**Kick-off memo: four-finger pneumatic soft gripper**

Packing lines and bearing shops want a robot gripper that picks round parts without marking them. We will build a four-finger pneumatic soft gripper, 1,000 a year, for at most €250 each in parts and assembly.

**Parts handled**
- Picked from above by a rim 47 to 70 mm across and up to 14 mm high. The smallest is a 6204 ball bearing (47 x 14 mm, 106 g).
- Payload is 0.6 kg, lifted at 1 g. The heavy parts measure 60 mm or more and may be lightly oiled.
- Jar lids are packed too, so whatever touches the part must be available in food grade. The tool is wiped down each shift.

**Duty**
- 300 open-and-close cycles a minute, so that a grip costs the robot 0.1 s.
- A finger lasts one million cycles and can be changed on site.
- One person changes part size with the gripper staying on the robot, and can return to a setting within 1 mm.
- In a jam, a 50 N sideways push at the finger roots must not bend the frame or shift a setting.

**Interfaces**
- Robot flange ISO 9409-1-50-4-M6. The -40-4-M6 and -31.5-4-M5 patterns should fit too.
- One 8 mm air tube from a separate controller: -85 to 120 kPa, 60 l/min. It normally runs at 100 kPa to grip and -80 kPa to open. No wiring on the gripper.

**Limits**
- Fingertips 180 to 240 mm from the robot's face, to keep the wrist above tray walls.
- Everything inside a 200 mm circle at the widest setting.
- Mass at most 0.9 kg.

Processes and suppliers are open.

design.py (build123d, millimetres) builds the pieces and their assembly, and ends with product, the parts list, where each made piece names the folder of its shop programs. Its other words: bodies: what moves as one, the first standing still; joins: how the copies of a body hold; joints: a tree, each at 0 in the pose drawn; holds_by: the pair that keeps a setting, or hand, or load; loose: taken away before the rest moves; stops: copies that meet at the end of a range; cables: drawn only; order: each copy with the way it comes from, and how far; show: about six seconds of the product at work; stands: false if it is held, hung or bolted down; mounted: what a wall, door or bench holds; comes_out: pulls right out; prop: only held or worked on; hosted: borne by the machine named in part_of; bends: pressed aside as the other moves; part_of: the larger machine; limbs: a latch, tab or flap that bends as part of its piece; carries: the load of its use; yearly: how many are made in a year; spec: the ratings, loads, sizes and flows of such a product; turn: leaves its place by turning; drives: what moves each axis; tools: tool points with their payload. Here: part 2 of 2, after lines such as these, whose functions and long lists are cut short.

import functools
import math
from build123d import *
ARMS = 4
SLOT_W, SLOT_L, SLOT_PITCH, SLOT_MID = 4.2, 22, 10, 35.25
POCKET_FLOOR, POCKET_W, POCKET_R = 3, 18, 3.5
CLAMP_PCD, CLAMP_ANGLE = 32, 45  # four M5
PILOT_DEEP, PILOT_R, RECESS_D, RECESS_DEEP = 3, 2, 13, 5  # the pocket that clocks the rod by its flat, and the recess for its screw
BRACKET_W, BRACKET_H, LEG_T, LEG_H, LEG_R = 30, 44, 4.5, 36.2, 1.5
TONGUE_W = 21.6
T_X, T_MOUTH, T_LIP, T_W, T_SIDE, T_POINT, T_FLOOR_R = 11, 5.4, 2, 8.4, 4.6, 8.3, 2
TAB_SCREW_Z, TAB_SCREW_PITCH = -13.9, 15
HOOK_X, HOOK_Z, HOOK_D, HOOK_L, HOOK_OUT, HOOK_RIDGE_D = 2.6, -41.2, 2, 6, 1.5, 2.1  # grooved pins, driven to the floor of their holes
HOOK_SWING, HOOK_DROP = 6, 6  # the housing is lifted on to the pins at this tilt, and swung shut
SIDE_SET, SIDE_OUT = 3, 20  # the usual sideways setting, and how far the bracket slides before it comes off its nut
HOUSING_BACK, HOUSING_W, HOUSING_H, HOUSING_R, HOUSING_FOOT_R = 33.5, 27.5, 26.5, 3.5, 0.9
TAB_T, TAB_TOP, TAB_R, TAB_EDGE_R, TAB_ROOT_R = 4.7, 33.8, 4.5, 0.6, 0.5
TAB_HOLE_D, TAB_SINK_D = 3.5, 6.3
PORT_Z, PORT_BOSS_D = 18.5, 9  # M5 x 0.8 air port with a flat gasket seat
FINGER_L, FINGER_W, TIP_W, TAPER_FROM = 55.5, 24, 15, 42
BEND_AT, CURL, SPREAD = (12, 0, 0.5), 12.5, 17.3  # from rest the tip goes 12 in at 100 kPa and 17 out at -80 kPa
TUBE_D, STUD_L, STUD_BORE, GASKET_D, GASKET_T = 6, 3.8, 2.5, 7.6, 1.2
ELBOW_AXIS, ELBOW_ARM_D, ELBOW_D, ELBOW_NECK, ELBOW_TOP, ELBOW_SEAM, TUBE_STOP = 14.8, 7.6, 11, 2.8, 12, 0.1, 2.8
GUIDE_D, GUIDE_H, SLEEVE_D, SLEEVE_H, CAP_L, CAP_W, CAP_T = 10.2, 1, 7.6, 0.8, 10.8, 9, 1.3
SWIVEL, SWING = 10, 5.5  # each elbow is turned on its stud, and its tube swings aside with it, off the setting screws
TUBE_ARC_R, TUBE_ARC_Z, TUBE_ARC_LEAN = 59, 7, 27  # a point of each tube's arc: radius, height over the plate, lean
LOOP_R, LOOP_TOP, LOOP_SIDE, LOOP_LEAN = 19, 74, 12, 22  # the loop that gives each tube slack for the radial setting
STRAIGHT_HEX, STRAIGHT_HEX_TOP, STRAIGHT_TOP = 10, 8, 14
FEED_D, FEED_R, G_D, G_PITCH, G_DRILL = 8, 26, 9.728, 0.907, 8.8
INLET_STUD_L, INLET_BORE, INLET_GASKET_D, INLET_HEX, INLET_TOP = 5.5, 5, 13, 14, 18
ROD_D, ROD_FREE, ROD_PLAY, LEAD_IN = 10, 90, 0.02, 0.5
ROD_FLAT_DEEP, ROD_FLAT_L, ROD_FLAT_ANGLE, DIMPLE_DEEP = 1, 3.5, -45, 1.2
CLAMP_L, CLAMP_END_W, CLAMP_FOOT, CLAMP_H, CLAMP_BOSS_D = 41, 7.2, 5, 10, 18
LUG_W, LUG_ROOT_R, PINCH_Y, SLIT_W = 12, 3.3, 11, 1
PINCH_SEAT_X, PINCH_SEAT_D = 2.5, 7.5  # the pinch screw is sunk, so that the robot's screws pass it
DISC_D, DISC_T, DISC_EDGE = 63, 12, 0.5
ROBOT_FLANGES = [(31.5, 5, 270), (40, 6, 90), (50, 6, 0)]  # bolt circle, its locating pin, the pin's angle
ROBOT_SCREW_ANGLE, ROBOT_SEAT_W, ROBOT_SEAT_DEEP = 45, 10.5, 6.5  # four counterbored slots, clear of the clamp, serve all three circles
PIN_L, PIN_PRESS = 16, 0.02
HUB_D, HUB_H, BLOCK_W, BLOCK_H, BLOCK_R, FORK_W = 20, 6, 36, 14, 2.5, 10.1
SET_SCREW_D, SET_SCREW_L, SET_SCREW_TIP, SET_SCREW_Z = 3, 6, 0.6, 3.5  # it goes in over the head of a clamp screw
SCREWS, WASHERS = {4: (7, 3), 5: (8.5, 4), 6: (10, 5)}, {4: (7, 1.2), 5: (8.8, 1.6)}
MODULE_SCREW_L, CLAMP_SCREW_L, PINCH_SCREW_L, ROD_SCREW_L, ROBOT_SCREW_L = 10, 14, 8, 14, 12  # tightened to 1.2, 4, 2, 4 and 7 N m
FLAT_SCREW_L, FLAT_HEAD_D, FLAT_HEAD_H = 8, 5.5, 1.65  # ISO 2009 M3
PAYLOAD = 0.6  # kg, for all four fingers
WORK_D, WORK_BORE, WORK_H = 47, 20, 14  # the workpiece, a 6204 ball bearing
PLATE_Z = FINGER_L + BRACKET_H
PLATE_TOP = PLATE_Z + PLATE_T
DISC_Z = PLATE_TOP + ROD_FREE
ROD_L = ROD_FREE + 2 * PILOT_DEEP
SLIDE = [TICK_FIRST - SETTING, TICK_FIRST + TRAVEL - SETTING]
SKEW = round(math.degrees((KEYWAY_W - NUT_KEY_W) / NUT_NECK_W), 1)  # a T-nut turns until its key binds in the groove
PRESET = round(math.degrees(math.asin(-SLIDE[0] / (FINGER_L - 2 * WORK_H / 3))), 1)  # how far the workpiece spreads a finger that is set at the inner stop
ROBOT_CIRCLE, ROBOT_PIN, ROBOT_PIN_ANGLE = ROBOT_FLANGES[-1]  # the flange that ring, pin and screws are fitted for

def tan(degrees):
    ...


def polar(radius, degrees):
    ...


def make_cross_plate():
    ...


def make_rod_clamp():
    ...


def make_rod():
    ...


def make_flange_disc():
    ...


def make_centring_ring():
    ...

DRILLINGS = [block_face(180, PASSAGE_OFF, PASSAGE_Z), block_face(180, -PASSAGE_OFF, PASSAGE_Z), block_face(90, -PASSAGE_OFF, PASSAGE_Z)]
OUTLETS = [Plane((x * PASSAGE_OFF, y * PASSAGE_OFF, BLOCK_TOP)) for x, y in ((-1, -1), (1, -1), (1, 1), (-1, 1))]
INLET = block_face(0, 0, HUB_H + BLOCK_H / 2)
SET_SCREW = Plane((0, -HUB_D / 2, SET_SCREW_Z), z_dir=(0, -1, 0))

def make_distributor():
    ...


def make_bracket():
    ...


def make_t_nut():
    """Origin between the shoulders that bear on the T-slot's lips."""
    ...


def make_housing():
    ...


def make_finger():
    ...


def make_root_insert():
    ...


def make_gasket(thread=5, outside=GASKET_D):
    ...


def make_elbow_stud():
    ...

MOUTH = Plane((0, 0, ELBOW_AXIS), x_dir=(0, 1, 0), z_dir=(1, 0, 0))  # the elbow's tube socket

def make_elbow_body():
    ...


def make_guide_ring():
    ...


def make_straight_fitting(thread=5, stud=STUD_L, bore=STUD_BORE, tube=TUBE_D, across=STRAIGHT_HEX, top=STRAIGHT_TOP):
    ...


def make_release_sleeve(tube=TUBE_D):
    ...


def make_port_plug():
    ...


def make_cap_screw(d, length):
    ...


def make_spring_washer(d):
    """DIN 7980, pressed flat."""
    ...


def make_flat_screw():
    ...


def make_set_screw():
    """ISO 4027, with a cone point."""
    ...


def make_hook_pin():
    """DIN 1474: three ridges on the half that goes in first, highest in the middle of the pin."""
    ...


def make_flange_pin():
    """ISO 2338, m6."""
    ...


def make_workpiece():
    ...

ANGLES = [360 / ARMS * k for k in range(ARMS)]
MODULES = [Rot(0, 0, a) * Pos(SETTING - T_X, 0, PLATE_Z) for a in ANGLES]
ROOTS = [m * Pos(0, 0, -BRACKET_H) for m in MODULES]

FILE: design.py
PORTS = [r * Plane((HOUSING_BACK, 0, PORT_Z), x_dir=(0, 0, 1), z_dir=(1, 0, 0)).location for r in ROOTS]
SWIVELS = [p * Rot(0, 0, SWIVEL) for p in PORTS]
MOUTHS = [s * MOUTH.offset(ELBOW_TOP).location for s in SWIVELS]
MODULE_WASHERS = [m * Pos(T_X, y, POCKET_FLOOR) for m in MODULES for y in (-SLOT_PITCH / 2, SLOT_PITCH / 2)]
TAB_SCREW_X = LEG_T + TAB_T - (TAB_SINK_D - 3) / 2 + FLAT_HEAD_H
TAB_SCREWS = [m * Pos(TAB_SCREW_X, y, TAB_SCREW_Z) * Rot(0, 90, 0) * Rot(0, 0, turn) for m in MODULES for y, turn in ((-TAB_SCREW_PITCH / 2, 100), (TAB_SCREW_PITCH / 2, 30))]
HOOKS = [m * Pos(HOOK_X, side * (TONGUE_W / 2 + HOOK_OUT), HOOK_Z) * Rot(side * 90, 0, 0) for m in MODULES for side in (-1, 1)]
CLAMPS = [Pos(0, 0, PLATE_TOP) * Rot(0, 0, -CLAMP_ANGLE), Pos(0, 0, DISC_Z) * Rot(0, 180, 0)]
CLAMP_WASHERS = [c * Pos(x, 0, CLAMP_FOOT) for c in CLAMPS for x in (-CLAMP_PCD / 2, CLAMP_PCD / 2)]
PINCH_SCREWS = [c * Pos(PINCH_SEAT_X, PINCH_Y, CLAMP_H / 2) * Rot(0, 90, 0) for c in CLAMPS]
ROD_SCREWS = [Pos(0, 0, PLATE_Z + RECESS_DEEP) * Rot(180, 0, 0), Pos(0, 0, DISC_Z + DISC_T - RECESS_DEEP)]
ROBOT_SCREWS = [Pos(*polar(ROBOT_CIRCLE / 2, ROBOT_SCREW_ANGLE + a), DISC_Z + ROBOT_SEAT_DEEP) * Rot(180, 0, 0) for a in ANGLES]
DISTRIBUTOR = Pos(0, 0, PLATE_TOP + CLAMP_H) * Rot(0, 0, ROD_FLAT_ANGLE + 90)
FITTINGS, PLUGS = ([DISTRIBUTOR * p.location for p in ports] for ports in (OUTLETS, DRILLINGS))
FEED = DISTRIBUTOR * INLET.location
SET_SCREW_TOP = DISTRIBUTOR * SET_SCREW.offset((ROD_D - ROD_PLAY + SET_SCREW_TIP - HUB_D) / 2 - DIMPLE_DEEP + SET_SCREW_L).location

if __name__ == "__main__":
    clamp, bracket, t_nut, housing, finger, insert = make_rod_clamp(), make_bracket(), make_t_nut(), make_housing(), make_finger(), make_root_insert()
    stud, elbow, guide, sleeve, gasket, straight = make_elbow_stud(), make_elbow_body(), make_guide_ring(), make_release_sleeve(), make_gasket(), make_straight_fitting()
    module_screw, clamp_screw, pinch_screw = make_cap_screw(4, MODULE_SCREW_L), make_cap_screw(5, CLAMP_SCREW_L), make_cap_screw(4, PINCH_SCREW_L)
    rod_screw, robot_screw = make_cap_screw(5, ROD_SCREW_L), make_cap_screw(6, ROBOT_SCREW_L)
    washer_4, washer_5, flat_screw, hook_pin, plug = make_spring_washer(4), make_spring_washer(5), make_flat_screw(), make_hook_pin(), make_port_plug()
    assembly = Compound(children=[
        Pos(0, 0, PLATE_Z) * make_cross_plate(),  # Cross plate-1
        *[place * clamp for place in CLAMPS],  # Rod clamp
        Pos(0, 0, PLATE_TOP - PILOT_DEEP) * Rot(0, 0, ROD_FLAT_ANGLE) * make_rod(),  # Rod-1
        *[place * rod_screw for place in ROD_SCREWS],  # Rod screw
        Pos(0, 0, DISC_Z) * make_flange_disc(),  # Flange disc-1
        Pos(0, 0, DISC_Z + DISC_T) * make_centring_ring(),  # Centring ring-1
        Pos(*polar(ROBOT_CIRCLE / 2, ROBOT_PIN_ANGLE), DISC_Z) * make_flange_pin(),  # Flange pin-1
        *[place * robot_screw for place in ROBOT_SCREWS],  # Robot screw
        *[place * washer_5 for place in CLAMP_WASHERS],  # Clamp washer
        *[place * Pos(0, 0, WASHERS[5][1]) * clamp_screw for place in CLAMP_WASHERS],  # Clamp screw
        *[place * pinch_screw for place in PINCH_SCREWS],  # Pinch screw
        DISTRIBUTOR * make_distributor(),  # Distributor-1
        SET_SCREW_TOP * make_set_screw(),  # Set screw-1
        *[place * plug for place in PLUGS],  # Port plug
        *[place * straight for place in FITTINGS],  # Straight fitting
        *[place * Pos(0, 0, STRAIGHT_TOP) * sleeve for place in FITTINGS],  # Straight sleeve
        FEED * make_gasket(G_D, INLET_GASKET_D),  # Inlet gasket-1
        FEED * make_straight_fitting(G_D, INLET_STUD_L, INLET_BORE, FEED_D, INLET_HEX, INLET_TOP),  # Inlet fitting-1
        FEED * Pos(0, 0, INLET_TOP) * make_release_sleeve(FEED_D),  # Inlet sleeve-1
        *[place * bracket for place in MODULES],  # Bracket
        *[place * Pos(T_X, 0, -T_LIP) * t_nut for place in MODULES],  # T-nut
        *[place * washer_4 for place in MODULE_WASHERS],  # Module washer
        *[place * Pos(0, 0, WASHERS[4][1]) * module_screw for place in MODULE_WASHERS],  # Module screw
        *[place * hook_pin for place in HOOKS],  # Hook pin
        *[place * housing for place in ROOTS],  # Housing
        *[place * flat_screw for place in TAB_SCREWS],  # Housing screw
        *[place * finger for place in ROOTS],  # Finger
        *[place * insert for place in ROOTS],  # Root insert
        *[place * gasket for place in (*PORTS, *FITTINGS, *PLUGS)],  # Port gasket
        *[place * stud for place in PORTS],  # Elbow stud
        *[place * elbow for place in SWIVELS],  # Elbow body
        *[place * guide for place in MOUTHS],  # Elbow guide ring
        Pos(0, 0, 0) * make_workpiece(),  # Workpiece-1
    ])

# ---------------------------------------------------------------- product

def point(place, *xyz):
    return [round(v, 3) for v in (place * Pos(*xyz)).position]


def way(place, *xyz):
    return [round(b - a, 4) for a, b in zip(place.position, (place * Pos(*xyz)).position)]


def pair(name, k):
    return [f"{name}-{2 * k - 1}", f"{name}-{2 * k}"]


def male(d, pitch, start, end):
    return [{"male": True, "d": d, "pitch": pitch, "from": [0, 0, start], "to": [0, 0, end]}]


def air_tube(k):
    """Up from the outlet beside arm k, over a loop, and down into the module's elbow."""
    outlet, mouth = FITTINGS[k - 1], MOUTHS[k - 1]
    arm = Rot(0, 0, ANGLES[k - 1]) * Pos(0, 0, PLATE_TOP)
    loop = [arm * Pos(LOOP_R, -LOOP_SIDE, LOOP_TOP - LOOP_R) * Rot(0, turn, 0) * Pos(-LOOP_R, 0, 0) for turn in (45, 90, 125, 180 - LOOP_LEAN)]
    arc = arm * Pos(TUBE_ARC_R, -SWING, TUBE_ARC_Z) * Rot(0, 180 - TUBE_ARC_LEAN, 0) * Rot(-SWIVEL / 2, 0, 0)
    return {"d": TUBE_D, "finish": "clear", "through": [
        ["frame", point(outlet, 0, 0, TUBE_STOP), UP], ["frame", point(outlet, 0, 0, STRAIGHT_TOP + SLEEVE_H + CAP_T), UP],
        *[["frame", point(place, 0, 0, 0), way(place, 0, 0, 1)] for place in loop],
        [f"module {k}", point(arc, 0, 0, 0), way(arc, 0, 0, 1)],
        [f"module {k}", point(mouth, 0, 0, GUIDE_H + SLEEVE_H + CAP_T), way(mouth, 0, 0, -1)], [f"module {k}", point(mouth, 0, 0, TUBE_STOP - ELBOW_TOP), way(mouth, 0, 0, -1)]]}


def all_four(**values):
    """The same move on every module."""
    return {f"{joint} {k}" + (".slide" if joint == "radial" else ""): value for joint, value in values.items() for k in EACH}


def feed_tube():
    """From the inlet up past the flange, to the robot's dress pack."""
    mouth = INLET_TOP + SLEEVE_H + CAP_T
    return {"d": FEED_D, "finish": "clear", "through": [
        ["frame", point(FEED, 0, 0, TUBE_STOP), way(FEED, 0, 0, 1)], ["frame", point(FEED, 0, 0, mouth), way(FEED, 0, 0, 1)],
        ["frame", point(FEED, FEED_R, 0, mouth + FEED_R), UP], ["frame", [*point(FEED, 0, 0, mouth + FEED_R)[:2], DISC_Z + DISC_T], UP]]}


def module_steps(k):
    """One finger module, built aside."""
    place = MODULES[k - 1]
    out, side = way(place, 1, 0, 0), way(place, 0, 1, 0)
    left, right = pair("Hook pin", k)
    return [
        {"group": f"finger {k}", "steps": [{"put": [f"Finger-{k}"]}, {"put": [f"Root insert-{k}"], "from": UP, "travel": 25}]},
        {"group": f"cup {k}", "steps": [{"put": [f"Housing-{k}"]}, {"put": [f"@finger {k}"], "from": way(place, -1, 0, 0), "travel": 35}]},
        {"group": f"module {k}", "steps": [
            {"put": [f"Bracket-{k}"]},
            {"put": [left], "from": way(place, 0, -1, 0), "travel": 10}, {"put": [right], "from": side, "travel": 10},
            {"put": [f"@cup {k}"], "turn": {"at": point(place, HOOK_X, 0, HOOK_Z), "axis": side, "angle": HOOK_SWING},
             "path": [way(place, -HOOK_DROP * tan(HOOK_SWING), 0, -HOOK_DROP), way(place, 0, 0, -40)]},
            {"put": pair("Housing screw", k), "from": out, "travel": 30},
            {"put": [f"Port gasket-{k}"], "from": out, "travel": 5},
            {"put": [f"Elbow {p}-{k}" for p in ELBOW_PARTS], "from": out, "travel": 10},
            {"put": [f"T-nut-{k}"], "from": side, "travel": 30}]},
    ]


def clamp_steps(k):
    """A clamp is pinched on the rod first, while its jaws are free to close, and bolted down after."""
    off = way(CLAMPS[k - 1], 0, 0, 1)
    return [{"put": [f"Pinch screw-{k}"], "from": way(PINCH_SCREWS[k - 1], 0, 0, 1), "travel": 20},
            {"put": pair("Clamp washer", k), "from": off, "travel": 10}, {"put": pair("Clamp screw", k), "from": off, "travel": 20}]


def port_steps(port, gasket, *fitting):
    return [{"put": copies, "from": way(port, 0, 0, 1), "travel": 10} for copies in ([gasket], list(fitting))]


def mounting_steps(k):
    return [{"put": [f"@module {k}"], "from": DOWN, "travel": 20}, {"put": pair("Module washer", k), "from": UP, "travel": 10}, {"put": pair("Module screw", k), "from": UP, "travel": 20}]


UP, DOWN, EACH = [0, 0, 1], [0, 0, -1], range(1, ARMS + 1)
ELBOW_PARTS = ("stud", "body", "guide ring")
ELBOW, STRAIGHT = "push-in swivel elbow M5 x 6 mm tube, -100 kPa to 10 bar", "push-in straight fitting M5 x 6 mm tube, -100 kPa to 10 bar"
FEED_FITTING = "push-in straight fitting G1/8 x 8 mm tube, -100 kPa to 10 bar"
ALUMINIUM = {"material": "aluminium 6061-T6", "finish": "aluminium"}
STAINLESS = {"material": "stainless steel 304", "finish": "stainless steel"}

product = {
    "name": "Four-finger pneumatic soft gripper",
    "yearly": 1000,
    "pieces": {
        "Cross plate": {"folder": "cross_plate", **ALUMINIUM},
        "Rod clamp": {"folder": "rod_clamp", **ALUMINIUM},
        "Rod": {"folder": "rod", "material": "stainless steel 303", "finish": "stainless steel"},
        "Flange disc": {"folder": "flange_disc", **ALUMINIUM},
        "Centring ring": {"folder": "centring_ring", **ALUMINIUM},
        "Distributor": {"folder": "distributor", **ALUMINIUM},
        "Bracket": {"folder": "bracket", "material": "aluminium 6063-T6", "finish": "aluminium"},
        "T-nut": {"folder": "t_nut", "material": "free-cutting steel 11SMnPb30", "finish": "nickel"},
        "Housing": {"folder": "housing", "material": "zinc", "finish": "chrome"},
        "Finger": {"folder": "finger", "material": "silicone", "finish": "black rubber"},  # food grade, high tear strength, 65 Shore A
        "Root insert": {"folder": "root_insert", "material": "acetal (POM)", "finish": "white plastic"},
        "Module screw": {"bought": f"ISO4762 M4x{MODULE_SCREW_L}", **STAINLESS},
        "Module washer": {"bought": "spring washer DIN 7980 M4", **STAINLESS},
        "Clamp screw": {"bought": f"ISO4762 M5x{CLAMP_SCREW_L}", **STAINLESS},
        "Clamp washer": {"bought": "spring washer DIN 7980 M5", **STAINLESS},
        "Pinch screw": {"bought": f"ISO4762 M4x{PINCH_SCREW_L}", **STAINLESS},  # set with medium thread locker
        "Rod screw": {"bought": f"ISO4762 M5x{ROD_SCREW_L}", **STAINLESS},  # set with medium thread locker
        "Robot screw": {"bought": f"ISO4762 M6x{ROBOT_SCREW_L}", **STAINLESS, "hosted": True},
        "Flange pin": {"bought": f"ISO2338 {ROBOT_PIN}x{PIN_L}", **STAINLESS},
        "Set screw": {"bought": f"cone point set screw ISO 4027 M{SET_SCREW_D}x{SET_SCREW_L} with locking patch", **STAINLESS,
                      "threads": male(SET_SCREW_D, 0.5, 0, (SET_SCREW_D - SET_SCREW_TIP) / 2 - SET_SCREW_L)},
        "Housing screw": {"bought": f"slotted countersunk screw ISO 2009 M3x{FLAT_SCREW_L} with locking patch", **STAINLESS, "threads": male(3, 0.5, -FLAT_HEAD_H, -FLAT_SCREW_L)},
        "Hook pin": {"bought": f"grooved pin DIN 1474 {HOOK_D}x{HOOK_L}", **STAINLESS},
        "Elbow stud": {"bought": ELBOW, "material": "brass C360", "finish": "nickel", "grams": 3.8, "threads": male(5, 0.8, 0, -STUD_L)},
        "Port gasket": {"bought": "sealing washer M5, rubber on steel", "material": "rubber NBR", "finish": "black rubber", "grams": 0.1},
        "Elbow body": {"bought": ELBOW, "material": "PBT-GF30", "finish": "white plastic", "grams": 1.4},
        "Elbow guide ring": {"bought": ELBOW, "material": "brass C360", "finish": "nickel", "grams": 0.3},
        "Straight fitting": {"bought": STRAIGHT, "material": "brass C360", "finish": "nickel", "grams": 6, "threads": male(5, 0.8, 0, -STUD_L)},
        "Straight sleeve": {"bought": STRAIGHT, "material": "acetal (POM)", "finish": "white plastic", "grams": 0.2},
        "Port plug": {"bought": "blanking plug M5 with low head and hexagon socket", "material": "brass C360", "finish": "nickel", "threads": male(5, 0.8, 0, -STUD_L)},
        "Inlet fitting": {"bought": FEED_FITTING, "material": "brass C360", "finish": "nickel", "grams": 13, "threads": male(G_D, G_PITCH, 0, -INLET_STUD_L)},
        "Inlet sleeve": {"bought": FEED_FITTING, "material": "acetal (POM)", "finish": "white plastic", "grams": 0.3},
        "Inlet gasket": {"bought": "sealing washer G1/8, rubber on steel", "material": "rubber NBR", "finish": "black rubber", "grams": 0.3},
        "Workpiece": {"bought": "ball bearing 6204-ZZ, the part being handled", "material": "bearing steel 100Cr6", "finish": "polished steel", "grams": 106, "prop": True},
    },
    "bodies": {
        "frame": ["Cross plate-1"],
        **{f"nut {k}": [f"T-nut-{k}", *pair("Module screw", k), *pair("Module washer", k)] for k in EACH},
        **{f"module {k}": [f"Bracket-{k}", f"Housing-{k}", f"Finger-{k}", f"Root insert-{k}", f"Port gasket-{k}", *pair("Hook pin", k), *pair("Housing screw", k), *(f"Elbow {p}-{k}" for p in ELBOW_PARTS)] for k in EACH},
        "work": ["Workpiece-1"],
    },
    "joins": [["Rod-1", "Rod clamp-1", "clamp"], ["Rod-1", "Rod clamp-2", "clamp"],
              ["Centring ring-1", "Flange disc-1", "press"], ["Flange pin-1", "Flange disc-1", "press"], *[[pin, f"Bracket-{k}", "press"] for k in EACH for pin in pair("Hook pin", k)]],
    "joints": [
        *[{"name": f"radial {k}", "type": "turn-slide", "on": "frame", "moves": f"nut {k}", "at": point(m, T_X, 0, 0), "axis": way(m, 1, 0, 0), "about": UP,
           "range": {"slide": SLIDE, "turn": [-SKEW, SKEW]}, "holds_by": [f"Module washer-{2 * k}", "Cross plate-1"]} for k, m in zip(EACH, MODULES)],
        *[{"name": f"sideways {k}", "type": "slide", "on": f"nut {k}", "moves": f"module {k}", "at": point(m, T_X, 0, -T_LIP), "axis": way(m, 0, 1, 0), "range": [-SIDE_OUT, SIDE_OUT],
           "comes_out": True, "holds_by": [f"T-nut-{k}", f"Bracket-{k}"]} for k, m in zip(EACH, MODULES)],
        {"name": "workpiece", "type": "slide", "on": "frame", "moves": "work", "at": [0, 0, WORK_H / 2], "axis": DOWN, "range": [0, 30], "loose": True},
    ],
    "stops": [*[{"joint": f"radial {k}.slide", "at": end, "between": [f"Module washer-{2 * k}", "Cross plate-1"]} for k in EACH for end in SLIDE],
              *[{"joint": f"radial {k}.turn", "at": end, "between": [f"T-nut-{k}", "Cross plate-1"]} for k in EACH for end in (-SKEW, SKEW)]],
    "limbs": [{"name": f"finger {k}", "of": f"Finger-{k}", "box": [[0, -FINGER_W, -FINGER_L - 1], [2 * HOUSING_BACK, FINGER_W, BEND_AT[2]]],
               "at": point(root, *BEND_AT), "axis": way(root, 0, 1, 0), "range": [-SPREAD, CURL]} for k, root in zip(EACH, ROOTS)],
    "bends": [[f"finger {k}", f"Housing-{k}"] for k in EACH],  # vacuum folds the first rib flat under the housing
    "drives": [{"joint": f"finger {k}", "by": [f"Finger-{k}", f"finger {k}"], "rated": 0.15, "peak": 0.18, "speed": 300} for k in EACH],  # at 100 and 120 kPa
    "tools": [{"on": f"finger {k}", "at": [*polar(WORK_D / 2, a), WORK_H / 2], "payload_kg": PAYLOAD / ARMS} for k, a in zip(EACH, ANGLES)],  # the fingers share the load
    # Supply: one air line from the separate controller (24 V, on 6 bar shop air, -85 to 120 kPa, 60 l/min or more), which holds regulator,
    # ejector, valves, pressure sensor and relief valve. An 8 x 6 feed tube enters the distributor; four 6 x 4 polyurethane tubes reach the fingers.
    # A full cycle takes 0.2 l, so 300 a minute take 60 l/min; the inlet's bore is as large as the four outlets' together.
    "cables": [*(air_tube(k) for k in EACH), feed_tube()],
    "order": [
        *[step for k in EACH for step in module_steps(k)],
        {"group": "hand", "steps": [{"put": ["Cross plate-1"]}, *[step for k in EACH for step in mounting_steps(k)]]},
        {"group": "distributor", "steps": [
            {"put": ["Distributor-1"]},
            *[step for k, port in enumerate(FITTINGS, 1) for step in port_steps(port, f"Port gasket-{ARMS + k}", f"Straight fitting-{k}", f"Straight sleeve-{k}")],
            *[step for k, port in enumerate(PLUGS, 1) for step in port_steps(port, f"Port gasket-{2 * ARMS + k}", f"Port plug-{k}")]]},
        {"put": ["Flange disc-1"]},
        {"put": ["Flange pin-1"], "from": DOWN, "travel": 20},
        {"put": ["Rod-1"], "from": DOWN, "travel": 10},
        {"put": ["Rod screw-2"], "from": UP, "travel": 25},
        {"put": ["Rod clamp-2"], "from": DOWN, "travel": ROD_L},
        *clamp_steps(2),
        {"put": ["Rod clamp-1"], "from": DOWN, "travel": 20},
        {"put": ["@hand"], "from": DOWN, "travel": 20},
        {"put": ["Rod screw-1"], "from": DOWN, "travel": 25},
        *clamp_steps(1),  # a straight driver reaches these through the disc's slots, until the ring is in
        {"put": ["Centring ring-1"], "from": UP, "travel": 10},
        {"put": ["@distributor"], "from": way(FEED, 0, 0, 1), "travel": 45},
        {"put": ["Set screw-1"], "from": way(SET_SCREW_TOP, 0, 0, 1), "travel": 10},
        *[{"put": [f"Robot screw-{k}"], "path": [[0, 0, -25], way(Rot(0, 0, ROBOT_SCREW_ANGLE + a), DISC_D, 0, 0)]} for k, a in zip(EACH, ANGLES)],
        *port_steps(FEED, "Inlet gasket-1", "Inlet fitting-1", "Inlet sleeve-1"),
        {"put": ["Workpiece-1"], "from": DOWN, "travel": 30},
    ],
    "show": [
        {"move": all_four(finger=-SPREAD), "seconds": 0.6},
        {"move": all_four(finger=0, radial=SLIDE[1], sideways=SIDE_SET), "seconds": 0.8},
        {"move": all_four(finger=CURL, sideways=0), "seconds": 0.6},
        {"move": all_four(finger=-SPREAD), "seconds": 0.6},
        {"move": all_four(radial=SLIDE[0]), "seconds": 0.8},
        {"move": all_four(finger=-PRESET), "seconds": 0.7},
        {"move": all_four(finger=-SPREAD), "seconds": 0.7},
        {"move": all_four(radial=0), "seconds": 0.5},
        {"move": all_four(finger=0), "seconds": 0.8},
    ],
    "carries": [{"on": [f"Finger-{k}" for k in EACH], "newtons": 10 * PAYLOAD}],
    "stands": False,
    "mounted": ["Flange disc-1"],
    "part_of": "robot arm",
    "spec": {
        "grams": 690,
        "size": [149, 149, None],
        "mates": [["Flange disc-1", f"PCD {circle:g}"] for circle, *_ in ROBOT_FLANGES],
        "loads": [{"in": f"Finger-{k}", "bar": 1.2} for k in EACH],
        "flows": [{"of": "air", "bar": 1.2, "in": point(FEED, 0, 0, GASKET_T), "out": point(ROOTS[k - 1], 25, 0, -38), "bore": 2} for k in EACH],
    },
}
